**Kick-off: tabletop bell jar evaporator**

University and small industrial labs want to put aluminium films on single wafers at their own bench. We will build them a tabletop bell jar evaporator: electric current melts a charge in vacuum, and the vapour coats a wafer under a glass jar. Volume is 20 a year.

**It must**
- coat one 76.2 mm wafer (SEMI M1) an hour; a bare rim of up to 3 mm is fine
- give 150 nm or more from the labs' usual charge, 10 mm of 1.5 mm aluminium wire, with the film's edge at most 10 % thinner than its centre
- reach 1e-3 Pa before coating
- let the operator watch the charge melt, and keep the first dirty vapour off the wafer
- need no more than 60 N of hand force at any valve
- have nothing over 16 kg to lift off for loading
- carry 1 bar on its glass with a factor of 3
- stay below 50 mbar overpressure if the gas is left on
- guard live terminals from tools and knocks, and keep them below 75 °C even if the heater is left on.

**It must fit**
- a bench space of 750 x 600 mm, 600 mm high, without cables; 55 kg at most
- a floating heater supply of 0 to 5 V, 200 A, 2 minutes in 10, with 60 mm² leads, M8 lugs and a contactor in a 24 V interlock loop; 24 V for the rest
- stock boats of 86 x 10 mm with holes 70 mm apart
- a 3 m³/h backing pump with a KF16 flange
- argon or nitrogen at 0.2 bar in 9.53 mm tube
- CF40 accessories (ISO 3669) on its wall ports.

The bench has no cooling water and no compressed air.

We are a small vacuum machine shop with three-axis mills and lathes. There will be no moulds or press tools, and one fitter assembles each machine with hand tools.

The designer's answer:

**1. The film sets the distance from boat to wafer**

The wire weighs 48 mg. For a small flat source, the film at the centre is m/(ρπh²).
- At h = 180 mm that is 0.0477/(2.7 x π x 18²) cm = 174 nm. The edge of the 72 mm opening gets 1/(1 + (36/180)²)² = 92.5 % of it.
- At 150 mm the edge is 10.6 % thinner, which is too much.
- At 200 mm the centre gets only 141 nm.

So the wafer lies 180 mm above the boat, face down in a pocket 77 mm across.

**2. Two aluminium blocks under the jar**

One block 210 mm high would put the boat 76 mm down a bore. I split it. The lower block is 125 mm high with a 190 mm bore. The upper is 85 mm high with a 140 mm bore, and it lifts off. The boat then stands 8.5 mm above the open seam, where a hex key reaches it.

Blocks and bottom plate hold about 10.7 dm³ of metal: 29 kg in 6061-T6, but 85 kg in steel, which breaks the 55 kg limit. Two dowels, placed so that they fit one way round only, locate the upper block. Four latches draw about 125 N each (90 N/mm x 1.4 mm) to start the seam's O-ring. Air pressure does the rest.

**3. The pump lies on its side**

With no cooling water I choose a 70 l/s turbo pump on 24 V. Hung under the bottom plate, its 146 mm plus a 3.9 mm centring ring would raise the machine from 549 to about 632 mm, over the limit. So the lower block runs on to the left, 360 mm in all, and carries the pump on its end. The duct costs pumping speed; I estimate 42 l/s at the chamber.

**4. The pump keeps running behind a butterfly valve**

Stopping the pump for each wafer would eat into the hour, so a hand valve sits in the duct. A disc centred on its stem would have the stem cut through the seal. I set the disc off to one side, so its O-ring is unbroken. The rim is part of a ball of 32.8 mm radius round the stem's axis and stays 0.5 mm clear of the conical seat; only the rubber touches, squeezed by 0.63 mm.

The price is that air in a vented chamber pushes the disc off its seat with about 315 N (63.3 mm circle x 1 bar). The 12 mm stem must hold it: it sees about 130 MPa in bending at its centring screw, and yields at about 205.

A roughing line with its own valve bypasses the turbo pump. For about 10 litres, the backing pump needs 10/0.83 x ln(10⁴) = 110 s at best to reach 10 Pa.

**5. Ports for CF40 without knife edges**

A knife edge cut in aluminium would be dented by a copper gasket. At 1e-3 Pa rubber is enough, so each of the seven ports is a flat recess, 48.3 x 0.85 mm. A CF40 flange's own knife edge dents a 2 mm FKM gasket there by a quarter. Five of our own fittings are plain steel inserts with an O-ring, held by split rings, so they can be turned to any angle.

**6. 200 A in, heat out, no water**

- From lug to boat the path is OFHC copper. Its tightest place is the rod's 8 mm outer end: 200/50.3 = 4.0 A/mm².
- Each rod is brazed through an alumina tube between Kovar cups. A ceramic shield in the port keeps metal vapour off the insulator.
- I estimate 60 W from each boat tab, or 12 W averaged over the duty. A copper braid takes it through an aluminium nitride pad into the bottom plate. At an estimated 2.6 K/W, that is 31 K.
- A bimetal switch under the rear terminal opens at 60 °C and drops the supply's contactor.
- Each terminal stands in a capped polycarbonate tube.

**7. Seeing the boat, and hiding it**

Two windows look down on the boat from 36 mm above it, each behind a loose cover glass that takes the vapour. A cranked shutter blade covers the melt. Turned through 90°, it stands 6 mm outside the vapour's path to the wafer. A lift-out steel liner and a drip tray catch the stray metal.

**8. Glass**

A flat 5 mm top on the jar would see about 1.2 x 0.1 x 88²/5² = 37 MPa in bending. A hemisphere sees 0.1 x 93/(2 x 5) = 0.9 MPa of compression. The jar is 186 mm across and 5 mm thick. The 3 mm panes see 1.2 x 0.1 x 17.25²/3² = 4 MPa.

A jar that bursts under vacuum sets free about 0.5 kJ (1 bar x 5 litres), and eye protection alone saves no hands. So a clear polycarbonate cage, 250 mm across and 5 mm thick, stands loose on the upper block, 5 mm clear of the jar's rim. The jar can still lift 8 mm inside it as relief valve. The gas leaves by twelve 5 mm holes in the cage's top: 236 mm², against 4.9 mm² in the gas valve's passages. Whether the cage holds the glass of a bursting jar is to be tested; until then the operator needs eye protection as well.

**9. Gauges and gas above the pump**

The manifold with three gauges and the gas valve reaches 308 mm from its wall. On the right-hand wall it would make the machine 832 mm wide; on the rear wall, about 680 mm deep. Over the pump it adds only 24 mm to the width. The jar is not latched, so it is also the relief valve: 17 N over its 195 mm seal lifts at about 6 mbar.

**Making, at 20 a year**
- Blocks and bottom plate: milled from plate. Each sealing face is cut in one set-up with its groove or recess. The valve seat is cut from a zero probed in the stem's bores.
- Flanges, valve parts and stems: turned, then drilled or tapped on the mill. Welded vent and manifold parts are 304L.
- Liner, shutter blade and wafer holder: laser-cut sheet, the holder's pocket milled. The tray is spun.
- Copper posts, arms and terminal blocks: milled from flat bar, the slits last.
- Jar: glass lathe, annealed, its rim ground flat.
- Cage: cut from polycarbonate tube and sheet, drilled and cemented.

**Bought:** turbo pump, gauges, angle valves, hose, KF clamps, latches, window panes, boats, heat straps, cut-out, O-rings and screws.

**Assembly**
1. Braze the feedthroughs, weld manifold, vent tube and liner, glaze the windows, and leak test all but the liner.
2. Fit legs, dowels and main valve to the lower block. The disc goes in through the pump's opening.
3. Close the bottom; its O-ring lies in the plate's upward groove.
4. Fit feedthroughs, posts, straps and arms. Turn them until the boat's holes line up, then tighten.
5. Fit terminals and leads, and clamp the leads to the rear wall. Add tray and vent valve.
6. Start the four M8 pump screws, seat the pump, and slide the slotted claws under the heads. Once the pump is on, its shoulder leaves no room to put a screw in.
7. Fit the roughing line. Fit out the upper block on the bench and set it on.
8. Add latches, guards, jar and cage. Test for leaks and insulation, then coat a sample.

**Check against the brief**

| Target | Verdict |
|---|---|
| One wafer an hour | to be tested; I expect about 30 minutes on the turbo pump |
| Bare rim 3 mm | met: 2.5 with the wafer fully to one side |
| 150 nm, edge within 10 % | 174 nm and 7.5 % by calculation; to be tested |
| 1e-3 Pa | to be tested |
| Watch the melt, hold back vapour | met: the 52 x 30 mm blade hides the boat's 30 x 8 mm dimple from the wafer, and the windows see in under it. But a charge lays about 0.5 µm of aluminium on each cover glass, so both must be changed for every wafer |
| 60 N at the valves | 53 N at the main lever for 6 N m at 113 mm; to be tested, as it hangs on seal friction; the other valves' knobs are still to be measured |
| 16 kg to lift | met: upper block with fittings about 14 kg |
| Glass factor 3 | panes met, about 6 against 25 MPa; the jar isn't shown: its seal bears 10 mm outside the middle of the wall and bends the rim's root, which is to be calculated, then proof tested |
| 50 mbar | about 6 mbar by calculation; to be tested with a ring that has stuck |
| Terminals guarded, below 75 °C | guarded from knocks: not shown, as each live lug stands 14 mm out of its guard in a soft sleeve, and the slots' covers must take it in; from tools: missed, as a thin one fits the guards' slots; 65 °C estimated with the heater left on, to be tested |
| 750 x 600 x 600 mm | met: 660 x 545 x 549, valves open |
| 55 kg | met: about 49 kg estimated |
| Supply, boats, KF16, gas tube | met: M8 lugs for 60 mm², boat screws 70 mm apart, a KF16 tee, a 9.53 mm tube fitting |
| CF40 accessories | met, with flat rubber gaskets only; no port is spare, so an accessory takes the place of one of our fittings |
| Own shop, hand tools | no moulds or press tools; laser cutting, bending, welding, glass work, furnace brazing, anodising and blackening are no work for mills and lathes and must go to outside shops, still to be chosen; assembly by one fitter with hand tools is to be tried on the first machine |

**Weak spots still open**
- Nothing locks the main valve's lever. The operator must keep it shut above 10 Pa, and must never have roughing and foreline valves open together. The lever needs a lock, and the two valves an interlock.
- The gauges must be unplugged and the gas line undone before the upper block comes off. The labs must be asked if that suits them.
- Nothing checks that the cage is on. The operator must set it over the jar before pumping. It needs a switch that holds off the backing pump.
- Nothing centres the cage either. Its bore is as wide as the block, so pushed against the jar's rim it leaves a gap of up to 5 mm beside the block, where glass could get out. The operator must set it to overhang all four sides alike, until stops are added to centre it.

**Open guard slots**

The model doesn't have this change yet: it still shows the guards with open slots.
- A finger or a thin tool fits into the guards' 17 mm slots; so far I rely on the 5 V limit. Before release all slots must be covered, close round any cable, and the terminals' 65 °C estimated afresh. Still to be worked out is how the covers go on round a lead and a cable that are already in place.

design.py (build123d, millimetres) builds the pieces and their assembly, and ends with product, the parts list, where each made piece names the folder of its shop programs. Its other words: bodies: what moves as one, the first standing still; joins: how the copies of a body hold; joints: a tree, each at 0 in the pose drawn; after: joints that move first; holds_by: the pair that keeps a setting, or hand, or load; loose: taken away before the rest moves; stops: copies that meet at the end of a range; followers: pushed along until they touch; springs: their two ends; cables: drawn only; order: each copy with the way it comes from, and how far; show: about six seconds of the product at work; along: threaded on before the wire is fixed; prop: only held or worked on; yearly: how many are made in a year; spec: the ratings, loads, sizes and flows of such a product; drives: what moves each axis; tools: tool points with their payload; harnesses: wires and cables with their ends, holds and runs, cut to length; tolerances: datums, sizes and fits that matter, by piece. Part 1 of 6:

FILE: design.py
"""Tabletop bell jar evaporator. The origin lies on the table under the jar's axis."""

import math
from functools import cache

from build123d import *


# Screws and washers
PITCH, FINE_PITCH = {2: 0.4, 3: 0.5, 4: 0.7, 5: 0.8, 6: 1, 8: 1.25}, 1
CORE = {2: 1.6, 3: 2.5, 4: 3.3, 5: 4.2, 6: 5, 8: 6.8}
CLEAR = {2: 2.4, 3: 3.4, 4: 4.5, 5: 5.5, 6: 6.6, 8: 9}
CAP_HEAD = {3: (5.5, 2.5), 4: (7, 3), 5: (8.5, 4), 6: (10, 5), 8: (13, 6)}  # ISO 4762: head, key
WASHER = {4: (4.3, 9, 0.8), 5: (5.3, 10, 1), 6: (6.4, 11, 1.6), 8: (8.4, 16, 1.6)}  # ISO 7089, M6 ISO 7092: bore, outside, thickness
SPRING_WASHER = {5: (5.1, 9.2, 1.2), 8: (8.1, 14.8, 2)}  # DIN 127 B, pressed flat
HEX_HEAD = {5: (8, 3.5), 8: (13, 5.3)}  # ISO 4017: flats, height
PAN_HEAD = {3: (5.6, 2.4), 4: (8, 3.1)}  # ISO 7045: head, height
SUNK_HEAD, SMALL_SUNK_HEAD, M2_SUNK_HEAD = 6.72, 5.5, 3.8  # M3 to ISO 10642; M3 and M2 to ISO 7046
M3_TAP, TAP_RUN_OUT = 8, 3  # a blind M3's depth; pitches drilled beyond a thread
REAM_SHORT, PIN_PRESS, EDGE = 0.6, 0.02, 0.3  # what a reamer leaves above the floor; a pin's grip; a broken edge

# CF40 flange, ISO 3669
CF_D, CF_T, CF_BORE = 69.9, 12.7, 35
CF_PCD, CF_BOLTS, CF_HOLE, CF_TAP = 58.7, 6, 6.7, 13
CF_RECESS, CF_KNIFE, CF_KNIFE_FOOT, CF_ROOT = 48.3, 41.9, 41.3, 0.75
CF_TIP, CF_FLOOR, CF_SLOPE = 0.65, 1.2, math.tan(math.radians(20))
CF_GASKET_D, CF_GASKET_BORE, CF_GASKET_T = 48.15, 37, 2
LEAK_SLOT_W, LEAK_SLOT_H = 2, 0.5
WELD_SEAT, SLIP_FIT = 5, 0.1  # from the face to the floor of a tube's socket; the play of a spigot
BOLT_RING_BORE, BOLT_RING_GAP, BOLT_RING_CHAMFER, CF_CHAMFER, INSERT_BACK = 31, 3, 1, 0.5, 9.5  # rotatable: an insert in a split bolt ring
INSERT_D = CF_RECESS - SLIP_FIT

# Wall ports: the screws of CF40 round a flat recess. The aluminium has no knife edge, and meets only rubber and flat steel
PORT_FLOOR = 0.85  # so deep, a CF40 flange's knife edge dents an FKM gasket by a quarter
PORT_RING, PORT_RING_FITTED, PORT_GROOVE = (39, 2), (40, 2), (2.7, 1.5)  # an insert's O-ring is stretched, so that it stays in its groove
BOLT_RING_LIFT = 0.3  # the bolt ring stays so far off the wall, and presses the insert onto the port's floor
INSERT_SEAT = INSERT_BACK - BOLT_RING_LIFT

# Viewports, measured from the wall
VIEW_D = 30
PANE_D, PANE_T, PANE_PLAY, PANE_GAP, CUSHION_T = 38, 3, 0.3, 0.5, 0.5  # the glass touches only rubber and PTFE
PANE_RING, PANE_RING_H = (32, 2.5), 1.9  # bore and cord; its height when squeezed
BEZEL_T, BEZEL_NOSE, BEZEL_PCD, BEZEL_SINK, BEZEL_TAP = 1.5, 0.7, 43, 0.1, 4.3  # the pane's retainer; its screws' heads lie below its face
VIEW_BACK = INSERT_BACK - BEZEL_T
PANE_AT = VIEW_BACK - BEZEL_NOSE - CUSHION_T - PANE_T
PANE_LAND, PANE_GROOVE = PANE_AT - PANE_GAP, ((PANE_D + PANE_PLAY - PANE_RING[0]) / 2, PANE_RING_H - PANE_GAP)

# KF flanges, ISO 2861: outside, recess, ring's lip, O-ring's bore, clamp's bore
KF = {16: (30, 17.2, 17, 18, 23), 25: (40, 26.2, 26, 28, 31)}
KF_RIM, KF_DEPTH, KF_SLOPE = 3, 2.5, math.tan(math.radians(15))
RING_WEB, RING_H, KF_CORD, ISO_CORD = 3.9, 7.9, 5, 5.3  # centring rings, KF and ISO-K
CLAMP_W, CLAMP_WALL, CLAMP_GAP, CLAMP_SLOT, CLAMP_FORK = 17, 7.5, 2, 5.4, 5
CLAMP_PIN_D, CLAMP_PIN_X, CLAMP_PIN_OUT, CLAMP_EAR_D, RIVET_HOLLOW = 4, 9, 2.5, 11, 2.6
CLAMP_LUG_FROM, CLAMP_LUG_X, CLAMP_LUG_L, CLAMP_LUG_OUT, CLAMP_LUG_R = 3.5, 19, 24, 7, 3
CLAMP_EYE_X, CLAMP_EYE_D, CLAMP_BOLT, CLAMP_BOLT_L = 11, 9, 5, 40
WING_SPAN, WING_H, WING_EAR_D, WING_T, WING_HUB_D, WING_NOSE_D, WING_HUB_L = 31, 23, 9, 3.5, 13, 9, 12

# ISO-K63 flange, ISO 1609
ISO_D, ISO_T, ISO_RECESS, ISO_DEPTH, ISO_PCD, ISO_TAP = 95, 12, 70, 4.5, 110, 15
ISO_GROOVE_IN, ISO_GROOVE_OUT, ISO_GROOVE_H, ISO_SEAL_BORE = 80, 90, 2, 75.6
CLAWS, CLAW_W, CLAW_H, CLAW_HEEL_R = 4, 22, 22, 73
CLAW_NOSE_IN, CLAW_NOSE_OUT, CLAW_STEP_R, CLAW_HEEL_FROM, CLAW_INSTEP, CLAW_SWING = 40, 43.3, 48.5, 67, 1, 22
CLAW_NOSE_Z, CLAW_RELIEF_Z = RING_WEB + ISO_T - ISO_GROOVE_H, RING_WEB + ISO_T + 0.3

# Feet and legs
FOOT_TOP_D, FOOT_SOLE_D, FOOT_H, FOOT_ROUND, FOOT_DISH_D, FOOT_DISH = 29, 25, 25, 2.5, 15, 1
FOOT_WELL_D, FOOT_WEB, FOOT_WASHER_D, FOOT_WASHER_T = 13, 6, 14.6, 1
LEG_AF, LEG_L, LEG_INSET = 10, 60, 6
LEG_STUD, LEG_TAP = 11, 12

# Chamber blocks
SIDE, LOWER_L, LOWER_H, UPPER_H, CORNER = 240, 360, 125, 85, 2.5
HALF = SIDE / 2
END_X = HALF - LOWER_L
BASE_Z = FOOT_H - FOOT_DISH + LEG_L
SEAM_Z = BASE_Z + LOWER_H
TOP_Z = SEAM_Z + UPPER_H
LOWER_BORE, UPPER_BORE, LEAD_IN = 190, 140, 0.8
SEAM_RING, SEAM_GROOVE = (200, 3), (3.9, 2.35)  # bore and cord; width and depth
JAR_RING, JAR_GROOVE, JAR_GAP = (195, 6), (8, 4.3), 0.4  # the glass stays clear of the metal
DOWEL_D, DOWEL_L, DOWEL_PLAY, DOWEL_ROOM = 8, 20, 0.2, 12
DOWELS = [(-100, -95), (95, 100)]  # they fit one way round only
FRONT, RIGHT, REAR, LEFT = -90, 0, 90, 180
PORT_OFFSET, PORT_H, WINDOW_H, MANIFOLD_H = -35, LOWER_H / 2, 45, 38
PLATE_T, PLATE_CORNER = 17, 30
PLATE_TAP, EARTH_TAP = 10, 11
PLATE_SCREW_ALONG, PLATE_SCREW_OUT, PLATE_NOTCH_W, PLATE_NOTCH_H = 84, 114, 11, 5
TRAY_D, TRAY_H, TRAY_T, TRAY_R, TRAY_SEAT_D, TRAY_SINK = 80, 12, 0.8, 4, 81, 2  # it lifts out beside the source
EYE_D, EYE_T, EYE_REACH, EYE_BARREL_D, EYE_AXIS = 10, 1, 16, 5.6, 3  # earth terminal

# Jar, liner and substrate holder
JAR_D, JAR_H, JAR_WALL, JAR_RIM_D, JAR_RIM_T, JAR_RIM_R, JAR_BLEND, JAR_BEVEL = 186, 241, 5, 230, 8, 2.5, 7, 0.5
CAGE_D, CAGE_BORE, CAGE_H, CAGE_CAP_T = 250, 240, 250, 5  # it stands on the block, and the jar can lift inside it
CAGE_VENTS, CAGE_VENT_D, CAGE_VENT_PCD = 12, 5, 180
LINER_RING_D, LINER_T = 172, 1
LINER_D, LINER_L, LINER_HOLE, LINER_SLOT = 138, 80, 36, 16
LINER_SEAT_D, LINER_SINK = 173, 1.2  # the ring lies below the block's top, so that the jar can't land on it
LINER_SEAT = UPPER_H - LINER_SINK
COVER_GLASS, COVER_GLASS_T = 50, 1  # a square slide takes the vapour before each window
CRADLE_W, CRADLE_H, CRADLE_T, CRADLE_R, CRADLE_SIDE, LEDGE_W, LEDGE_L = 54, 44, 0.8, 0.8, 5, 30, 7.5
CRADLE_AT = math.sqrt((LINER_D / 2 - LINER_T) ** 2 - (CRADLE_W / 2) ** 2) - CRADLE_SIDE
CRADLE_FOOT, CRADLE_CORNER = CRADLE_R - COVER_GLASS / 2, CRADLE_R + CRADLE_T
POST_D, POST_L, POST_X = 12, 102, 77.5
POST_STUD, POST_TAP, POST_VENT, TOMMY_D, TOMMY_H = 11, 11, 1.5, 3, 3
HOLDER_D, HOLDER_T, HOLDER_ARM, HOLDER_BLEND = 90, 2, 14, 10
HOLDER_OPENING, POCKET_D, POCKET_H = 72, 77, 0.8  # pocket for a wafer of 76.2, SEMI M1
WAFER_D, WAFER_T, WAFER_FLAT = 76.2, 0.5, 22.2
TWEEZER_W, TWEEZER_H = 12, 1.4  # a channel leads a tweezer's blade under the wafer's flat
POST_Z = TOP_Z - LINER_SINK + LINER_T
HOLDER_Z = POST_Z + POST_L

# Main valve: a butterfly in the lower block, its disc set off from the stem so that the O-ring is unbroken
VALVE_X, DUCT_Y = -200, -60
THROAT_D, DUCT_END_X, SEAT_R, SEAT_ANGLE, SEAT_BLEND = 60, -60, 33.3, 18, 6  # the cone touches a ball of SEAT_R
DUCT_D, THROAT_END = 72, 20  # so far beyond the stem the seat's throat opens out into the duct
DISC_R, DISC_BACK, DISC_FRONT, DISC_SCREW_Z, DISC_TAP = 32.8, 3.5, 15, 15, 6  # the rim stays 0.5 clear of the seat
DISC_RING, DISC_RING_AT, DISC_ROOT_D, DISC_WALL = (57, 3), 10, 58.7, 11.5  # stretched by 3 %, squeezed by 21 %, wiped with PFPE grease
FIT_D, FIT_L, FIT_STUD, FIT_HEAD, FIT_PLAY, FIT_SEAT = 4, 10, 4, (6, 2.5), 0.02, 3.4  # a shoulder screw centres the disc on the stem
DISC_HUB_D, RETAINER_BACK, RETAINER_SEAT, RETAINER_PCD, RETAINER_TAP, RETAINER_VENT = 38, 3.7, 6.5, 49, 4, 1.5
DOVETAIL_D, DOVETAIL_LIP_D, DOVETAIL_LIP = 59.2, 62.6, 9  # the groove's mouth is 2.6 wide, less than the cord
STEM_D, STEM_PIVOT_D, STEM_PLAY, STEM_END_PLAY, STEM_COLLAR_D, STEM_COLLAR_T = 12, 8, 0.05, 0.2, 16, 2
STEM_RING, STEM_RING_DEPTHS, STEM_SPOT, STEM_SPOT_D, STEM_FLAT, STEM_FLAT_W = (9, 2), (10, 17), 4, 7.5, 5, 10
BONNET_D, BONNET_T = 37, 4
SPIGOT_D, SPIGOT_L, BONNET_BORE, BONNET_PCD = 20, 22, 12.1, 28
STEM_THROAT, COLLAR_ROOM = 13, 0.5  # below the collar the bonnet's bore narrows, and stays clear of the seal's track
BONNET_RING, BONNET_RING_DEPTH, SMALL_GROOVE_W = (17, 2), 17, 2.6
BUSH_L, TOP_BUSH_D, PIVOT_BUSH_D, BUSH_PRESS, PIVOT_DROP = 8, 15, 12, 0.06, 35.5
BUSH_CLOSE = 0.05  # by so much a bush's bore closes when it is pressed in
HUB_D, HUB_TOP_D, HUB_H, HUB_GAP, HUB_CHAMFER = 38, 30, 27, 1.5, 1
HUB_BORE_L, HUB_SCREW, HUB_SCREW_H, HUB_SCREW_L = 21, 8, 10, 10
STOP_R, STOP_W, STOP_ARC, STOP_H, STOP_GROOVE, STOP_GROOVE_H = 12.5, 7.5, 20, 4.5, 8, 3.6
LEVER_D, LEVER_H, LEVER_RISE, BALL_D, BALL_AT, BALL_FLAT = 10, 14.5, 16, 35, 118, 16
LEVER_TIP, LEVER_ROOT, LEVER_SPOT_D, LEVER_THREAD_L, LEVER_FLAT_L = 5.4, 16.5, 10.5, 12, 9
BALL_STUD, BALL_TAP, BALL_INSERT_D, BALL_INSERT_L, BALL_GROOVE = 12, 13, 12, 14.5, (10.5, 3)
LEVER_L = BALL_AT - BALL_FLAT - LEVER_TIP
VALVE_TURN = 90
DECK_H, HUB_FROM, COLLAR_DEPTH = LOWER_H - PORT_H, BONNET_T + HUB_GAP, SPIGOT_L + STEM_END_PLAY
BONNET_WELL = COLLAR_DEPTH + STEM_COLLAR_T + COLLAR_ROOM
STEM_COLLAR, STEM_TIP, DISC_FLAT_TOP = DECK_H - COLLAR_DEPTH, 1 - PIVOT_DROP - BUSH_L, DISC_R + 1
STOP_REACH = (STOP_ARC - math.degrees((STOP_GROOVE - STOP_W) / STOP_R)) / 2
STOP_FROM, STOP_TO = LEFT - VALVE_TURN - STOP_REACH, LEFT + STOP_REACH

# Source shutter, measured from the rear wall; its bonnet, bushes and seals are those of the main valve
SHUTTER_BOSS_L, SHUTTER_REACH, SHUTTER_FLAT, SHUTTER_FLAT_L = 38, 78, 4, 23
SHUTTER_SCREWS = (-62, -72)
BLADE_T, BLADE_BEND_R, BLADE_ARM_W, BLADE_FROM, BLADE_CRANK, BLADE_DROP = 1, 1.5, 12, 56, 81, 20
PADDLE_L, PADDLE_W, PADDLE_BLEND = 52, 30, 3
SHUTTER_GRIP_W, SHUTTER_GRIP_H = 18, 9
SHUTTER_COLLAR = SHUTTER_BOSS_L - COLLAR_DEPTH
SHUTTER_BUSH = SHUTTER_COLLAR - STEM_COLLAR_T - BUSH_L

# Turbo pump, measured from its inlet face
PUMP_D, PUMP_NECK_D, PUMP_NECK_L, PUMP_SHOULDER, PUMP_CASE_L = 124, 76, 27, 32, 110
PUMP_BASE_D, PUMP_L, PUMP_PORT_AT, PUMP_PORT_OUT = 122, 146, 128, 76
PUMP_CHAMFER, PURGE_D, PURGE_AT, PURGE_TURN, PUMP_SCREW_AT, PUMP_SCREW_TURNS, PUMP_BOSS_H = 1.5, 17, 124, 3, 140, (35, 145), 1.5
PUMP_FLAT, PUMP_FLAT_TURN, DRIVE_COVER_T, DRIVE_SEAM = 57, -35, 1.5, 0.5
PUMP_THROAT, SCREEN_PITCH, SCREEN_BARS, SCREEN_T, SCREEN_BORE, SCREEN_H = 68, 8, 8, 0.6, 66, 3
PUMP_BORE, PUMP_STACK_AT, PUMP_SPIGOT_BORE, PUMP_RING, BACKING_R, BACKING_D = 114, 38, 92, (111, 2), 38, 14
ROTOR_FROM, ROTOR_HUB_D, ROTOR_D, ROTOR_BLADES, ROTOR_CHORD, ROTOR_T = 38, 50, 104, 18, 7, 0.8
ROTOR_ANGLES, ROW_PITCH = (40, 35, 30, 25, 20), 9  # open rows for speed, then flat ones for compression
STATOR_T, STATOR_BORE, STATOR_ROOT_D, STATOR_BLADES, STATOR_CHORD, STATOR_ANGLE, SPACER_BORE = 1, 52, 56, 24, 5, 25, 106
DRUM_D, DRUM_WALL, DRAG_L, DRAG_GAP, DRAG_STARTS, DRAG_GROOVE, DRAG_LEAD = 84, 3, 20, 0.5, 8, (22, 3), 120
PUMP_SHAFT_D, PUMP_SHAFT_FROM, PUMP_BEARING, PUMP_BEARINGS = 11, 55, (22, 8, 7), (88, 132)  # 608
MOTOR_D, MOTOR_BORE, MOTOR_AT, MOTOR_L, MAGNET_D, MOTOR_WALL, MOTOR_ROOM = 46, 19, 103, 20, 18, 5, (97, 130)
COIL_PCD, COIL_D, COIL_SLOTS, COIL_HEAD_L, PUMP_COVER_D, PUMP_COVER_T = 29, 7, 6, 4, 58, 3
ROWS = [PUMP_STACK_AT + row * ROW_PITCH for row in range(len(ROTOR_ANGLES))]
SPACER_L = ROW_PITCH - STATOR_T
DRAG_AT = ROWS[-1] + SPACER_L
PUMP_SPIGOT_AT = DRAG_AT + DRAG_L
PUMP_RING_AT = (PUMP_SPIGOT_AT + PUMP_CASE_L) / 2
DRIVE_W, DRIVE_TOP, DRIVE_H, DRIVE_FROM, DRIVE_L, DRIVE_CHAMFER, DRIVE_ROUND = 100, 65, 56, 24, 112, 5, 2
DRIVE_LAMPS, LAMP_DROP, LAMP_D, LAMP_HOLE, DRIVE_SCREW_INSET = [29, 41, 53, 66, 89, 110], 13, 3, 5, 6
DRIVE_SOCKETS, SOCKET_D, SOCKET_L, SOCKET_NUT = [(18, 102), (-24, 102)], 12, 12, (17, 3)  # remote and supply: across, down; M12, IEC 61076-2-111
HOSE_D, HOSE_TUBE_D, HOSE_BORE, HOSE_CUFF, HOSE_FOLDS, HOSE_FOLD_W = 25, 20, 16, 26, 12, 2.2
HOSE_L = HALF - DUCT_Y - PUMP_PORT_OUT - RING_WEB  # as fitted: it takes up the tolerances of the pipework
FORELINE_CLAMP_TURN = 90

# Roughing line, KF16, behind the chamber: a tee leads the backing pump to the turbo pump by one valve, and to the chamber by another
ELBOW_A, PIPE_L = 40, 50  # axis to face of valves and tee
KF_PORT_PCD, KF_PORT_BOLTS, KF_PORT_TAP = 38.1, 6, 12  # KF16 port in a flat wall
BULKHEAD_D, BULKHEAD_T, BULKHEAD_GAP, BULKHEAD_PLAY = 50.8, 9, 0.3, 0.5
ANGLE_D, ANGLE_FROM, ANGLE_TOP, ANGLE_CHAMFER, ANGLE_ROOM_D, ANGLE_SEAT, ANGLE_ROOF = 33, 29, 75, 2, 27, 31, 58
POPPET_D, POPPET_T, POPPET_RING, POPPET_GROOVE, BELLOWS_D = 25, 4, (18, 2), (2.6, 1.5), 16
SPINDLE_D, SPINDLE_PITCH, SPINDLE_LIFT, WHEEL_D, WHEEL_FROM, WHEEL_L, WHEEL_BORE_L = 10, 2, 8, 36, 77, 18, 10
ROUGH_X = END_X - PUMP_PORT_AT + 4 * ELBOW_A + PIPE_L + 2 * RING_WEB

# Current feedthroughs, measured from the wall
ROD_OUT, ROD_OUTER_D = 86, 8
ROD_D, ROD_INNER_D, ROD_NECK_D, ROD_SPARE, BRAZE_GAP = 12, 10, 10, 2, 0.1
SLEEVE_D, SLEEVE_BORE, SLEEVE_FOOT, CUP_D, CUP_FROM, CUP_LAP = 17, 15, 5.5, 18.7, 27, 5
CAP_T, CAP_NECK_D, CAP_NECK_L = 1.5, 13, 4
CERAMIC_D, CERAMIC_BORE, CERAMIC_FROM, CERAMIC_L = 17, 13, 33, 32
SHIELD_D, SHIELD_T, SHIELD_SEAT, SHIELD_THROAT, SHIELD_PCD, SHIELD_HOLE = 34, 10.5, 8, 28, 21, 4
SHIELD_SOCKET, SHIELD_RELIEF_D, SHIELD_RELIEF = 3, 26, 3.5  # the flange centres the shield; a relief leaves its pumping holes open
SHIELD_BORE, CAP_AT = ROD_D + SLIP_FIT, CERAMIC_FROM + CERAMIC_L
TERMINAL_AT, TERMINAL_W, TERMINAL_T, TERMINAL_JAW, TERMINAL_TAIL = 78, 16, 14, 15, 27
TERMINAL_SCREW_X, TERMINAL_STEP_X, TERMINAL_SEAT, LUG_X, SLIT = -10, -5, 5, 18, 1
LUG_T, LUG_D, LUG_AXIS, LUG_FROM, LUG_TO, BOOT_D, BOOT_TO = 3, 13, 3.5, 32, 54, 15, 70
GUARD_D, GUARD_BORE, GUARD_L, GUARD_CAP_T = 80, 70, 109, 3
GUARD_SLOT_W, GUARD_SLOT_L, GUARD_SLOT_TILT, REAR_CABLE_RISE = 17, 102, 5, 5
BAND_W, BAND_T, BAND_SLOTS, BAND_SLOT_FROM, BAND_SLOT_STEP, BAND_SLOT_W, BAND_SLOT_SKEW = 14, 0.7, 38, 110, 4.6, 1.4, 10
WORM_TURN, WORM_D, WORM_L, WORM_HEAD = 18, 10, 18, (8, 7)

# Thermal cut-out under the rear terminal block, and the leads' clamp on the rear wall
CUTOUT_X, CUTOUT_W, CUTOUT_H, CUTOUT_L, CUTOUT_TAB_L, CUTOUT_TAB_T = 9, 10, 7, 12, 8, 1.5
CUTOUT_REACH = CUTOUT_TAB_L / 2 + CUTOUT_L
CLEAT_L, CLEAT_W, CLEAT_H, CLEAT_BORE, CLEAT_PITCH, CLEAT_ROUND = 30, 36, 27, 12, 20, 1  # twin clamp, DIN 3015-3, group 1
CLEAT_PLATE_W, CLEAT_PLATE_T, CLEAT_TAP = 34, 3, 15
CLIP_BORE, CLIP_T, CLIP_W, CLIP_REACH = 4, 1.2, 12, 11

# Source
ELECTRODE_XY, ELECTRODE_W, ELECTRODE_BELOW, ELECTRODE_ABOVE, ELECTRODE_SCREW = -PORT_OFFSET, 16, 18, 65, 11
ARM_T, ARM_TAP, JAW_T = 6, 12, 4
BOAT_L, BOAT_W, BOAT_T, DIMPLE_L, DIMPLE_W, DIMPLE_H = 86, 10, 0.3, 30, 8, 2
CHARGE_D, CHARGE_L = 1.5, 10  # 48 mg of aluminium: a film of 175 nm on the wafer, 180 above the boat
ARM_Z = BASE_Z + PORT_H + ELECTRODE_ABOVE
BOAT_Z = ARM_Z + ARM_T
ROD_IN = HALF - ELECTRODE_XY + ELECTRODE_W / 2 + ROD_SPARE
ROD_SHOULDERS = (ELECTRODE_W + ROD_SPARE, ROD_IN + TERMINAL_AT - TERMINAL_W / 2)  # they place post and terminal block

# Heat straps: they lead the boat's heat from the posts into the bottom plate, and are insulated from it
STRAP_W, STRAP_T, STRAP_BEND_R, STRAP_END, STRAP_REACH, STRAP_HOLE, STRAP_TAP = 20, 7, 5, 10, 34, 6.5, 10
PAD_D, PAD_T = 25, 2
STRAP_BUSH_D, STRAP_BUSH_L, STRAP_BUSH_RIM_D, STRAP_BUSH_RIM_T = 6.2, 8.5, 12, 2.5

# Vent valve, measured from its flange's face
ADAPTER_L, ADAPTER_D, ADAPTER_BORE = 63, 27, 24
VENT_D, VENT_NECK_D, VENT_NECK_L, VENT_L, VENT_PLATE_T = 40, 26, 11, 48.5, 5
VENT_SLEEVE_BORE, VENT_SPIGOT, VENT_PCD, VENT_NOTCH_D = 37, 1.5, 30, 6
VENT_KNOB_D, VENT_KNOB_FROM, VENT_KNOB_L, VENT_DIMPLE = 22, 50, 14, 2.5
VENT_SHANK_D, VENT_WAIST_D, VENT_KNOB_BORE_L, VENT_FLAT, VENT_SCREW_L = 6, 5.5, 10, 2.5, 8
VENT_MOUNT, VENT_CORE_D, VENT_NOSE_D, VENT_ORIFICE, VENT_SEAT = 20, 18, 14, 2.5, 19.5
VENT_THREAD, VENT_THREAD_FROM, VENT_PITCH, VENT_LIFT = 10, 36, 1, 3
VENT_SEAT_D, VENT_THROAT, VENT_THROAT_FROM, VENT_INLET_AT, VENT_HEAD_D = 8, 4.3, 16, 21.5, 8.6  # the seat is a cone of 90 degrees down to the throat
VENT_POPPET_D, VENT_POPPET_TOP, VENT_STOP_D = 8.8, 22.5, 7.4  # the poppet's chamfer stops on the cone, outside the O-ring
VENT_RING, VENT_GROOVE_D, VENT_GROOVE_W, VENT_LIP_D, VENT_LIP_T = (3, 1.5), 3.2, 1.6, 4.1, 1  # squeezed by 22 %
T_SLOT_W, T_SLOT_H, T_SLOT_MOUTH, T_SLOT_LIP, T_SLOT_TOP = 6, 2, 4, 1, 26  # in the stem
BUTTON_D, BUTTON_T, BUTTON_NECK_D, BUTTON_CROWN_D = 5.5, 1.8, 3.5, 2.5  # on the poppet
VENT_KEEP, VENT_KEEP_AT, VENT_KEEP_SEAT, VENT_KEEP_SPOT = 4, 33, 8.2, 8.5
VENT_ROOM = VENT_THREAD - VENT_PITCH
VENT_APEX, VENT_STEM_FROM = VENT_SEAT - VENT_SEAT_D / 2, T_SLOT_TOP - T_SLOT_H - T_SLOT_LIP
VENT_POPPET_FACE = VENT_APEX + VENT_STOP_D / 2
VENT_MOUNT_END, VENT_CORE_END = VENT_NECK_L + VENT_PLATE_T + VENT_SPIGOT + 1, VENT_L - VENT_PLATE_T - VENT_SPIGOT - 0.5
VENT_WAIST_FROM, VENT_WAIST_TO = VENT_KEEP_AT - VENT_KEEP / 2 - VENT_LIFT, VENT_THREAD_FROM + 2
FILTER_D, FILTER_BORE, FILTER_L = 26.5, 23, 25

# Manifold, measured from the wall
MANIFOLD_D, MANIFOLD_BORE, MANIFOLD_L, MANIFOLD_END_T = 30, 27, 218, 4
MANIFOLD_SPIGOT, MANIFOLD_BOLT_TURN = 2, 30  # the flange's screws straddle the branches
BRANCHES, BRANCH_D, BRANCH_BORE, BRANCH_L, LONG_BRANCH_L = [186, 120, 65], 25, 22, 35, 65  # on the long one, the wing nut turns behind the next clamp
GAS_TUBE_D, GAS_TUBE_BORE = 9.53, 5  # 3/8 inch tube
PIRANI_D, PIRANI_NECK, PIRANI_L = 32, 14, 92
CAPACITANCE_D, CAPACITANCE_TUBE_D, CAPACITANCE_NECK, CAPACITANCE_L = 48, 28, 100, 160
ION_TUBE_D, ION_NECK, ION_BOX_FROM, ION_L, ION_W, ION_H, ION_SOCKET_UP = 44, 60, 145, 215, 70, 48, 14
GAUGE_WALL, GAUGE_ROUND, ION_ROUND = 1.5, 1.5, 3

# Sockets and plugs
D_SUB = {9: (17, 25, 31), 15: (25, 33.3, 39)}  # IEC 60807-3: shell, jack posts, flange
D_SUB_T, D_SUB_H, D_SUB_FLANGE, D_SUB_ROUND, D_SUB_ANGLE, JACK_POST_AF = 8, 6, (12.5, 1), 2, 80, 4.8
HOOD_T, HOOD_L, HOOD_NECK_W = 15, 34, 16
JACK_W, JACK_H, JACK_L, JACK_BOOT_L, JACK_PLUG = 14, 13.5, 1, 16, (11.7, 8, 13)  # 8-way modular, IEC 60603-7
ROUND_PLUG_D, ROUND_PLUG_L, TAIL_END_D, TAIL_D, TAIL_L = 18, 28, 10.5, 13, 8
CABLE_END_Y, HEATER_ENDS, EARTH_END, PLUG_ENDS = 430, (-144, -122), -162, (-222, -190, -255, -295, -330, -100)  # where the cables end, behind the chamber

# Needle valve, measured from the middle of its run
NEEDLE_AT, NEEDLE_BLOCK_L, NEEDLE_BLOCK_W, NEEDLE_TOP = 274, 24, 20, 14
FITTING_THREAD, FITTING_PITCH, FITTING_END, FITTING_FLOOR = 14.29, 1.27, 26, 14  # 9/16-20 for 3/8 inch tube
TUBE_NUT_AF, TUBE_NUT_FROM, TUBE_NUT_L, FERRULE_D, FERRULE_L = 17.5, 18, 16, 11.5, 4
NEEDLE_MOUNT, NEEDLE_MOUNT_FROM, NEEDLE_HEX_AF, NEEDLE_HEX_T, NEEDLE_BONNET_TOP = 12, 7, 19, 5, 31
NEEDLE_ORIFICE, NEEDLE_SEAT, NEEDLE_FLOOR, NEEDLE_COLLAR_D, NEEDLE_TAP = 4, 0.5, -4, 7.5, 8
NEEDLE_NOSE, NEEDLE_NOSE_L, NEEDLE_ANGLE = (3.2, 3.9), 2, 60  # a slim nose throttles, the cone behind it shuts
NEEDLE_PASSAGE, NEEDLE_INLET, NEEDLE_OUTLET, FITTING_SOCKET = 2.5, 2.5, -2, 9.6
NEEDLE_THREAD, NEEDLE_THREAD_TO, NEEDLE_PITCH, NEEDLE_LIFT, NEEDLE_STEM_D = 6, 15, 0.5, 2, 5
NEEDLE_RING, NEEDLE_GROOVE, GLAND_RING, PACKING_D, PACKING_FROM = (14, 1.5), (1.9, 1.15), (5, 2), 8, 24
FOLLOWER_FROM, FOLLOWER_RIM_D, FOLLOWER_RIM_T = PACKING_FROM + SMALL_GROOVE_W, 10.5, 1
GLAND_AF, GLAND_FROM, GLAND_HEX_L, GLAND_L, GLAND_NECK_D = 17, 22, 13, 18, 13
GLAND_DEPTH, GLAND_RELIEF_D, GLAND_RELIEF_W = NEEDLE_BONNET_TOP + FOLLOWER_RIM_T - GLAND_FROM, 12.3, 2
KNOB_D, KNOB_FROM, KNOB_L, KNOB_RIM, KNOB_ROUND, KNOB_DISH = 41, 49, 21, 10, 2.5, 1
KNOB_HUB_D, KNOB_HUB_TOP_D, KNOB_HUB_L = 24, 27, 8
KNOB_FLUTES, FLUTE_D, FLUTE_DEPTH = 8, 20, 1
KNOB_BORE_L, KNOB_SCREW_H, KNOB_SCREW_L, KNOB_FLAT, KNOB_FLAT_W = 11, 5, 10, 2, 5

# Latches: x across, y up from the seam, z out of the wall
LATCH_X, LATCH_W, LATCH_TOP, LATCH_TAIL, LATCH_H, LATCH_NOSE_H, LATCH_T = 96, 30, 22, -52, 16, 11.5, 1.2
LATCH_RIVET, LATCH_PIVOT, LATCH_PIN_D, LATCH_SWING = (-38, 7), (-21, 8), 3, 90
LATCH_ROUND, LATCH_TAIL_R, LATCH_SKIRT_END = 2.5, 5, -44
LATCH_FORK_W, LATCH_BASE_L, LATCH_SCREW_H = 20, 24, -10
KEEPER_PITCH, KEEPER_H, KEEPER_LIP = 15, 13.7, 3
HOOK_PLAY = 0.02  # the springs hold the cover's hook on the keeper; it is drawn just clear
LINK_GUIDE_D, LINK_GUIDE_L, PLUNGER_D = 4, 10, 2.5
LINK_L, LINK_W, LINK_EYE_R = math.dist(LATCH_RIVET, LATCH_PIVOT), LATCH_FORK_W - 2 * LATCH_T - 0.4, LATCH_PIN_D / 2 + LATCH_T
LATCH_SPRING_D, LATCH_WIRE, LATCH_COILS, LATCH_SPRING_FREE = 7.5, 1.5, 6.5, 13  # two in each link, of 45 N/mm each
LATCH_SPRING_L = LINK_L - 2 * LINK_EYE_R  # with the seam shut they are pressed by 1.4, and each latch draws with 125 N

UP = (Align.CENTER, Align.CENTER, Align.MIN)
DOWN = (Align.CENTER, Align.CENTER, Align.MAX)
ALONG_X, ALONG_Y, FLIP = Rot(0, 90, 0), Rot(-90, 0, 0), Rot(180, 0, 0)


def wall(side, offset, height, reach=HALF):
    """A place on a side wall: z points out of it, y up."""
    return Rot(0, 0, side) * Plane((reach, offset, height), x_dir=(0, 1, 0), z_dir=(1, 0, 0)).location


def circle_of(diameter, count, start=0):
    return [Rot(0, 0, start + k * 360 / count) * Pos(diameter / 2, 0, 0) for k in range(count)]


# Places on the blocks, each from its block's underside
VENT_PORT = wall(FRONT, PORT_OFFSET, PORT_H)
POWER_PORTS = [wall(side, PORT_OFFSET, PORT_H) for side in (RIGHT, REAR)]
PUMP_PORT = wall(LEFT, -DUCT_Y, PORT_H, -END_X)
WINDOW_PORTS = [wall(side, 0, WINDOW_H) for side in (FRONT, RIGHT)]
SHUTTER_PORT = wall(REAR, 0, WINDOW_H)
MANIFOLD_PORT = wall(LEFT, 0, MANIFOLD_H)
MANIFOLD_BOLTS = MANIFOLD_PORT * Rot(0, 0, MANIFOLD_BOLT_TURN)
UPPER_PORTS = [*WINDOW_PORTS, SHUTTER_PORT, MANIFOLD_BOLTS]
ROUGH_PORT = wall(REAR, -ROUGH_X, PORT_H)
EARTH_POINT, CLEAT_POINT = wall(REAR, 135, 25), wall(REAR, 55, 22)
LATCHES = [wall(side, x, 0) for side in (FRONT, REAR) for x in (-LATCH_X, LATCH_X)]
KEEPER_HOLES, LATCH_HOLES = [[Pos(x, y, 0) for x in (-KEEPER_PITCH / 2, KEEPER_PITCH / 2)] for y in (KEEPER_H, LATCH_SCREW_H)]
LINK_AXIS = Plane((0, *LATCH_PIVOT), x_dir=(1, 0, 0), z_dir=Vector(0, *LATCH_RIVET) - Vector(0, *LATCH_PIVOT)).location
LATCH_SPRINGS = [Pos(x, 0, LINK_EYE_R) for x in (-LINK_W / 4, LINK_W / 4)]
LEGS = [Pos(x, y, 0) for x in (HALF - LEG_INSET, END_X + LEG_INSET) for y in (LEG_INSET - HALF, HALF - LEG_INSET)]
PLATE_SCREWS = [Rot(0, 0, side) * Pos(PLATE_SCREW_OUT, y, 0) for side in (FRONT, RIGHT, REAR, LEFT) for y in (-PLATE_SCREW_ALONG, PLATE_SCREW_ALONG)]
POSTS = [Pos(x, 0, 0) for x in (-POST_X, POST_X)]
STRAP_FEET = [Rot(0, 0, side) * Pos(ELECTRODE_XY, PORT_OFFSET - STRAP_REACH, 0) for side in (RIGHT, REAR)]
CF_HOLES, BEZEL_HOLES = circle_of(CF_PCD, CF_BOLTS), circle_of(BEZEL_PCD, 4, 45)
CLAW_HOLES = circle_of(ISO_PCD, CLAWS, 45)
KF_PORT_HOLES = circle_of(KF_PORT_PCD, KF_PORT_BOLTS)
BONNET_HOLES = circle_of(BONNET_PCD, 3)
RETAINER_HOLES, RETAINER_VENTS = circle_of(RETAINER_PCD, 4, 45), circle_of(DOVETAIL_D, 2, 90)
VENT_HOLES = circle_of(VENT_PCD, 3, 60)
LEVER_AXIS = Pos(0, 0, LEVER_H) * Rot(0, LEVER_RISE - 90, 0)
DISC_SCREWS = (-DISC_SCREW_Z, DISC_SCREW_Z)
BLADE_HOLES = [Pos(0, SHUTTER_FLAT, z) * ALONG_Y for z in SHUTTER_SCREWS]
SIDE_ARM = Pos(ELBOW_A, 0, ELBOW_A) * Rot(0, -90, 0)
SHIELD_HOLES = circle_of(SHIELD_PCD, 3)
CUTOUT_POINT = Pos(CUTOUT_X, -TERMINAL_T / 2, 0) * Rot(90, 0, 0)
POST_SCREW = Pos(0, -ELECTRODE_W / 2, -ELECTRODE_SCREW) * Rot(90, 0, 0)
FLUTES = circle_of(KNOB_D + FLUTE_D - 2 * FLUTE_DEPTH, KNOB_FLUTES)


# Shared features


def section(*corners):
    """Half section of a round piece, from its corners as (diameter, z)."""
    with BuildSketch(Plane.XZ) as half:
        with BuildLine():
            Polyline(*[(d / 2, z) for d, z in corners], close=True)
        make_face()
    return half.sketch


def rims(piece, diameter):
    """The round edges of that diameter, from the lowest up."""
    return piece.edges().filter_by(GeomType.CIRCLE).filter_by(lambda e: abs(2 * e.radius - diameter) < 0.001).sort_by(Axis.Z)


@cache
def tapped(d, depth):
    """A blind tapped hole down from z = 0."""
    floor = -depth - TAP_RUN_OUT * PITCH[d]
    with BuildPart() as hole:
        revolve(section((0, 0), (d, 0), (d, -depth), (CORE[d], -depth), (CORE[d], floor), (0, floor - 0.3 * CORE[d])), Axis.Z)
    return hole.part


def pilot(d):
    """The drill that goes before a reamer."""
    return round(d - 0.2, 1)


@cache
def reamed(d, depth):
    """A blind reamed hole with a flat floor, down from z = 0."""
    with BuildPart() as hole:
        revolve(section((0, 0), (d + 2 * EDGE, 0), (d, -EDGE), (d, REAM_SHORT - depth), (pilot(d), REAM_SHORT - depth), (pilot(d), -depth), (0, -depth)), Axis.Z)
    return hole.part


def relief(d, pitch):
    """Diameter and width of the relief behind an outside thread."""
    return round(d - 1.5 * pitch, 1), round(2 * max(pitch, FINE_PITCH), 1)


def stud(d, shoulder, tip, pitch=None):
    """Corners of a threaded end, from the relief at its shoulder to its chamfered tip."""
    neck, width = relief(d, pitch or PITCH[d])
    way = math.copysign(1, tip - shoulder)
    return [(neck, shoulder), (neck, shoulder + way * width), (d, shoulder + way * width), (d, tip - way * (d - neck) / 2), (neck, tip)]


@cache
def face_groove(ring, groove):
    """An O-ring's groove, down from z = 0. The ring lies against its inner wall, on the side of the vacuum."""
    bore, (width, depth) = ring[0], groove
    with BuildPart() as room:
        revolve(section((bore, 0), (bore + 2 * width, 0), (bore + 2 * width, -depth), (bore, -depth)), Axis.Z)
    return room.part


def knife_edge(outside):
    """Corners of a CF40 knife edge as (diameter, depth), from that diameter inward."""
    return [(outside, CF_TIP + (outside - CF_KNIFE) / 2 * CF_SLOPE), (CF_KNIFE, CF_TIP), (CF_KNIFE_FOOT, CF_FLOOR)]


@cache
def cf_recess():
    """The gasket's recess and knife edge of a CF40 face, down from z = 0."""
    with BuildPart() as recess:
        revolve(section((0, 0), (CF_RECESS, 0), *[(d, -depth) for d, depth in knife_edge(CF_RECESS)], (0, -CF_FLOOR)), Axis.Z)
        fillet(rims(recess, CF_RECESS)[0], CF_ROOT)
    return recess.part


def port_face():
    """The recess and the tapped holes of a wall port, down from z = 0."""
    with BuildPart() as room:
        Cylinder(CF_RECESS / 2, PORT_FLOOR, align=DOWN)
        with Locations(*CF_HOLES):
            add(tapped(6, CF_TAP))
    return room.part


def kf_rim(size, tube_d, face=0, way=1):
    """Corners of a KF flange, from the floor of its recess round to its tube."""
    outside, recess = KF[size][:2]
    corners = [(recess, KF_DEPTH), (recess, 0), (outside, 0), (outside, KF_RIM), (tube_d, KF_RIM + (outside - tube_d) / 2 * KF_SLOPE)]
    return [(d, face + way * z) for d, z in corners]


def tube(outside, bore, length):
    with BuildPart() as piece:
        with BuildSketch():
            Circle(outside / 2)
            Circle(bore / 2, mode=Mode.SUBTRACT)
        extrude(amount=length)
    return piece.part


def hexagon(flats, length):
    """A length of hexagon bar up from z = 0, its corners chamfered at both ends."""
    over, drop = 1.2 * flats, 0.06 * flats
    with BuildPart() as bar:
        with BuildSketch():
            RegularPolygon(flats / 2, 6, major_radius=False)
        extrude(amount=length)
        revolve(section((0, 0), (flats - 0.4, 0), (over, drop), (over, length - drop), (flats - 0.4, length), (0, length)), Axis.Z, mode=Mode.INTERSECT)
    return bar.part


def d_shell(pins):
    """The shell of a D-sub on its flange, up from z = 0."""
    shell, _, flange = D_SUB[pins]
    with BuildPart() as front:
        with BuildSketch():
            Trapezoid(shell, D_SUB_T, D_SUB_ANGLE)
            fillet(vertices(), D_SUB_ROUND)
        extrude(amount=D_SUB_H)
        Box(flange, *D_SUB_FLANGE, align=UP)
    return front.part


def d_sub(pins):
    """A D-sub socket with its jack posts, up from z = 0."""
    with BuildPart() as socket:
        add(d_shell(pins))
        with GridLocations(D_SUB[pins][1], 0, 2, 1):
            add(hex_prism(JACK_POST_AF, D_SUB_H, D_SUB_H))
    return socket.part


# Chamber


def valve_seat(d):
    """How far beyond the stem the seat's cone has that diameter."""
    lean = math.radians(SEAT_ANGLE)
    return (SEAT_R - d / 2 * math.cos(lean)) / math.sin(lean)


def make_lower_chamber():
    seat = [(d, valve_seat(d)) for d in (ISO_RECESS, THROAT_D)]
    back_bore = [(THROAT_D, THROAT_END), (DUCT_D, THROAT_END), (DUCT_D, DUCT_END_X - VALVE_X)]
    with BuildPart() as duct:
        revolve(section((0, END_X - VALVE_X), (ISO_RECESS, END_X - VALVE_X), *seat, *back_bore, (0, DUCT_END_X - VALVE_X)), Axis.Z)
        fillet(rims(duct, ISO_RECESS)[-1], SEAT_BLEND)
    with BuildPart() as block:
        with BuildSketch():
            with Locations(((HALF + END_X) / 2, 0)):
                Rectangle(LOWER_L, SIDE)
            chamfer(vertices(), CORNER)
            Circle(LOWER_BORE / 2, mode=Mode.SUBTRACT)
        extrude(amount=LOWER_H)
        chamfer(rims(block, LOWER_BORE), LEAD_IN)
        with Locations((0, 0, LOWER_H)):
            add(face_groove(SEAM_RING, SEAM_GROOVE), mode=Mode.SUBTRACT)
        # Three wall ports
        with Locations(VENT_PORT):
            Cylinder(CF_BORE / 2, HALF / 2, align=DOWN, mode=Mode.SUBTRACT)
        with Locations(*POWER_PORTS):
            CounterBoreHole(SHIELD_THROAT / 2, CF_BORE / 2, SHIELD_SEAT, HALF / 2)
        with Locations(VENT_PORT, *POWER_PORTS):
            add(port_face(), mode=Mode.SUBTRACT)
        # Pump duct with the valve's seat; its mouth is an ISO63 face
        with Locations(Pos(VALVE_X, DUCT_Y, PORT_H) * ALONG_X):
            add(duct.part, mode=Mode.SUBTRACT)
        with Locations(PUMP_PORT), Locations(*CLAW_HOLES):
            add(tapped(8, ISO_TAP), mode=Mode.SUBTRACT)
        with Locations(ROUGH_PORT):  # KF16 port, into the duct on the chamber's side of the valve
            CounterBoreHole(HOSE_BORE / 2, KF[16][1] / 2, KF_DEPTH, HALF - DUCT_Y)
            with Locations(*KF_PORT_HOLES):
                add(tapped(5, KF_PORT_TAP), mode=Mode.SUBTRACT)
        with Locations((VALVE_X, DUCT_Y, LOWER_H)):
            CounterSinkHole(SPIGOT_D / 2, SPIGOT_D / 2 + LEAD_IN, BONNET_WELL, 90)
            Hole(STEM_THROAT / 2, DECK_H)
            add(reamed(PIVOT_BUSH_D, DECK_H + PIVOT_DROP + BUSH_L), mode=Mode.SUBTRACT)
            with Locations(*BONNET_HOLES):
                add(tapped(3, M3_TAP), mode=Mode.SUBTRACT)
        with Locations((0, 0, LOWER_H)), Locations(*DOWELS):
            add(reamed(DOWEL_D - PIN_PRESS, DOWEL_L / 2), mode=Mode.SUBTRACT)
        with Locations(*LEGS), Locations(FLIP):
            add(tapped(6, LEG_TAP), mode=Mode.SUBTRACT)
        with Locations(*PLATE_SCREWS), Locations(FLIP):
            add(tapped(5, PLATE_TAP), mode=Mode.SUBTRACT)
        with Locations((0, 0, LOWER_H)), Locations(*LATCHES), Locations(*LATCH_HOLES):
            add(tapped(3, M3_TAP), mode=Mode.SUBTRACT)
        with Locations(*LATCHES), Locations(*KEEPER_HOLES):
            add(tapped(3, M3_TAP), mode=Mode.SUBTRACT)
        with Locations(EARTH_POINT):
            add(tapped(5, EARTH_TAP), mode=Mode.SUBTRACT)
        with Locations(CLEAT_POINT):
            add(tapped(6, CLEAT_TAP), mode=Mode.SUBTRACT)
    return block.part


def make_upper_chamber():
    with BuildPart() as block:
        with BuildSketch():
            Rectangle(SIDE, SIDE)
            chamfer(vertices(), CORNER)
            Circle(UPPER_BORE / 2, mode=Mode.SUBTRACT)
        extrude(amount=UPPER_H)
        with Locations((0, 0, UPPER_H)):
            Hole(LINER_SEAT_D / 2, LINER_SINK)
        chamfer(rims(block, UPPER_BORE), LEAD_IN)
        with Locations(*UPPER_PORTS):  # four wall ports
            Cylinder(CF_BORE / 2, HALF / 2, align=DOWN, mode=Mode.SUBTRACT)
            add(port_face(), mode=Mode.SUBTRACT)
        with Locations((0, 0, UPPER_H)):
            add(face_groove(JAR_RING, JAR_GROOVE), mode=Mode.SUBTRACT)
        with Locations((0, 0, LINER_SEAT)), Locations(*POSTS):
            add(tapped(6, POST_TAP), mode=Mode.SUBTRACT)
        with Locations(*DOWELS), Locations(FLIP):
            CounterSinkHole((DOWEL_D + DOWEL_PLAY) / 2, DOWEL_D / 2 + LEAD_IN, DOWEL_ROOM, 90)
        with Locations(*LATCHES), Locations(*KEEPER_HOLES):
            add(tapped(3, M3_TAP), mode=Mode.SUBTRACT)
    return block.part


def plate_outline():
    with BuildSketch() as outline:
        Rectangle(SIDE, SIDE)
        chamfer(vertices(), PLATE_CORNER)
    return outline.sketch

def make_bottom_plate():
    with BuildPart() as plate:
        with BuildSketch():
            add(plate_outline())
            with Locations(*PLATE_SCREWS):
                Circle(CLEAR[5] / 2, mode=Mode.SUBTRACT)
        extrude(amount=PLATE_T)
        with BuildSketch():  # the screws' heads lie in notches that are open to the edge
            with Locations(*PLATE_SCREWS), Locations((PLATE_NOTCH_W / 2, 0)):
                SlotCenterToCenter(PLATE_NOTCH_W, PLATE_NOTCH_W)
        extrude(amount=PLATE_NOTCH_H, mode=Mode.SUBTRACT)
        with Locations((0, 0, PLATE_T)):  # the O-ring's groove, the drip tray's seat and the heat straps' screws
            add(face_groove(SEAM_RING, SEAM_GROOVE), mode=Mode.SUBTRACT)
            Hole(TRAY_SEAT_D / 2, TRAY_SINK)
            with Locations(*STRAP_FEET):
                add(tapped(4, STRAP_TAP), mode=Mode.SUBTRACT)
    return plate.part


def make_drip_tray():
    with BuildPart() as tray:
        Cylinder(TRAY_D / 2, TRAY_H, align=UP)
        fillet(rims(tray, TRAY_D)[0], TRAY_R)
        offset(amount=-TRAY_T, openings=tray.faces().sort_by(Axis.Z)[-1])
    return tray.part


@cache
def make_leg():
    with BuildPart() as leg:
        add(hexagon(LEG_AF, LEG_L))
        revolve(section((0, LEG_L), *stud(6, LEG_L, LEG_L + LEG_STUD), (0, LEG_L + LEG_STUD)), Axis.Z)
        with Locations(FLIP):
            add(tapped(6, LEG_TAP), mode=Mode.SUBTRACT)
    return leg.part


def make_earth_terminal():
    with BuildPart() as terminal:
        with BuildSketch():
            Circle(EYE_D / 2)
            Rectangle(EYE_BARREL_D, EYE_REACH - 2, align=(Align.CENTER, Align.MAX))
            Circle(WASHER[5][0] / 2, mode=Mode.SUBTRACT)
        extrude(amount=EYE_T)
        with Locations(Pos(0, -EYE_REACH, EYE_AXIS) * ALONG_Y):
            Cylinder(EYE_BARREL_D / 2, EYE_REACH / 2, align=UP)
    return terminal.part


@cache
def make_foot_washer():  # moulded into the foot
    return Pos(0, 0, FOOT_H - FOOT_DISH - FOOT_WEB) * tube(FOOT_WASHER_D, WASHER[6][0], FOOT_WASHER_T)


@cache
def make_foot():
    seat = FOOT_H - FOOT_DISH
    with BuildPart() as foot:
        Cone(FOOT_SOLE_D / 2, FOOT_TOP_D / 2, FOOT_H, align=UP)
        fillet(rims(foot, FOOT_SOLE_D), FOOT_ROUND)
        Cylinder(FOOT_WELL_D / 2, seat - FOOT_WEB, align=UP, mode=Mode.SUBTRACT)
        with Locations((0, 0, FOOT_H)):
            CounterBoreHole(WASHER[6][0] / 2, FOOT_DISH_D / 2, FOOT_DISH)
        add(make_foot_washer(), mode=Mode.SUBTRACT)
    return foot.part


# Jar, liner and substrate holder


def make_bell_jar():
    outer, inner, shoulder = JAR_D / 2, JAR_D / 2 - JAR_WALL, JAR_H - JAR_D / 2
    with BuildPart() as jar:
        with BuildSketch(Plane.XZ):
            with BuildLine():
                Polyline((inner, shoulder), (inner, 0), (JAR_RIM_D / 2, 0), (JAR_RIM_D / 2, JAR_RIM_T), (outer, JAR_RIM_T), (outer, shoulder))
                CenterArc((0, shoulder), outer, 0, 90)
                Line((0, JAR_H), (0, JAR_H - JAR_WALL))
                CenterArc((0, shoulder), inner, 0, 90)
            make_face()
            fillet(vertices().sort_by_distance((outer, JAR_RIM_T))[0], JAR_BLEND)
            fillet(vertices().group_by(Axis.X)[-1], JAR_RIM_R)
            chamfer(vertices().sort_by_distance((inner, 0))[0], JAR_BEVEL)
        revolve(axis=Axis.Z)
    return jar.part


def make_cage_tube():
    return tube(CAGE_D, CAGE_BORE, CAGE_H)


def make_cage_cap():  # its holes let out the gas when the jar lifts
    with BuildPart() as cap:
        Cylinder(CAGE_D / 2, CAGE_CAP_T, align=UP)
        with PolarLocations(CAGE_VENT_PCD / 2, CAGE_VENTS):
            Hole(CAGE_VENT_D / 2)
    return cap.part


def make_liner_ring():
    with BuildPart() as ring:
        add(tube(LINER_RING_D, LINER_D - 2 * LINER_T, LINER_T))
        with Locations(*POSTS):
            Hole(CLEAR[6] / 2)
    return ring.part


def make_liner_tube():
    with BuildPart() as liner:
        add(tube(LINER_D, LINER_D - 2 * LINER_T, LINER_L))
        with Locations((0, 0, LINER_L - LINER_SEAT)), Locations(*WINDOW_PORTS, MANIFOLD_PORT):
            Cylinder(LINER_HOLE / 2, HALF / 2, align=DOWN, mode=Mode.SUBTRACT)
        with BuildSketch(Plane.XZ):  # it lifts out past the shutter's shaft
            SlotCenterToCenter(2 * (WINDOW_H + LINER_L - LINER_SEAT), LINER_SLOT, rotation=90)
        extrude(amount=-HALF, mode=Mode.SUBTRACT)
    return liner.part


def cradle_window():
    """The cradle's opening. It is open at the top, where the fingers take the glass."""
    with BuildSketch() as window, Locations((0, CRADLE_H / 2)):
        SlotCenterToCenter(CRADLE_H, LINER_HOLE, rotation=90)
    return window.sketch


@cache
def make_glass_cradle():  # its origin lies on the window's axis; its sides point along z, to the liner
    with BuildSketch() as channel:
        RectangleRounded(CRADLE_W, CRADLE_W, CRADLE_CORNER, align=(Align.CENTER, Align.MIN))
        offset(amount=-CRADLE_T, mode=Mode.SUBTRACT)
        Rectangle(2 * CRADLE_W, 2 * CRADLE_SIDE, mode=Mode.INTERSECT)
    with BuildPart() as cradle:
        extrude(Plane.XZ.offset(-CRADLE_FOOT) * channel.sketch, CRADLE_H, dir=(0, 1, 0))
        with BuildSketch(Plane.YZ), Locations((CRADLE_FOOT - CRADLE_CORNER, 0)):  # the glass stands on this ledge
            RectangleRounded(CRADLE_H, CRADLE_H, CRADLE_CORNER, align=Align.MIN)
            with Locations((CRADLE_T, CRADLE_T)):
                RectangleRounded(CRADLE_H, CRADLE_H, CRADLE_R, align=Align.MIN, mode=Mode.SUBTRACT)
            Rectangle(2 * CRADLE_CORNER, 2 * LEDGE_L, mode=Mode.INTERSECT)
        extrude(amount=LEDGE_W / 2, both=True)
        extrude(cradle_window(), CRADLE_T, mode=Mode.SUBTRACT)
    return cradle.part


def make_cover_glass():
    with BuildPart() as glass:
        Box(COVER_GLASS, COVER_GLASS, COVER_GLASS_T, align=UP)
    return glass.part
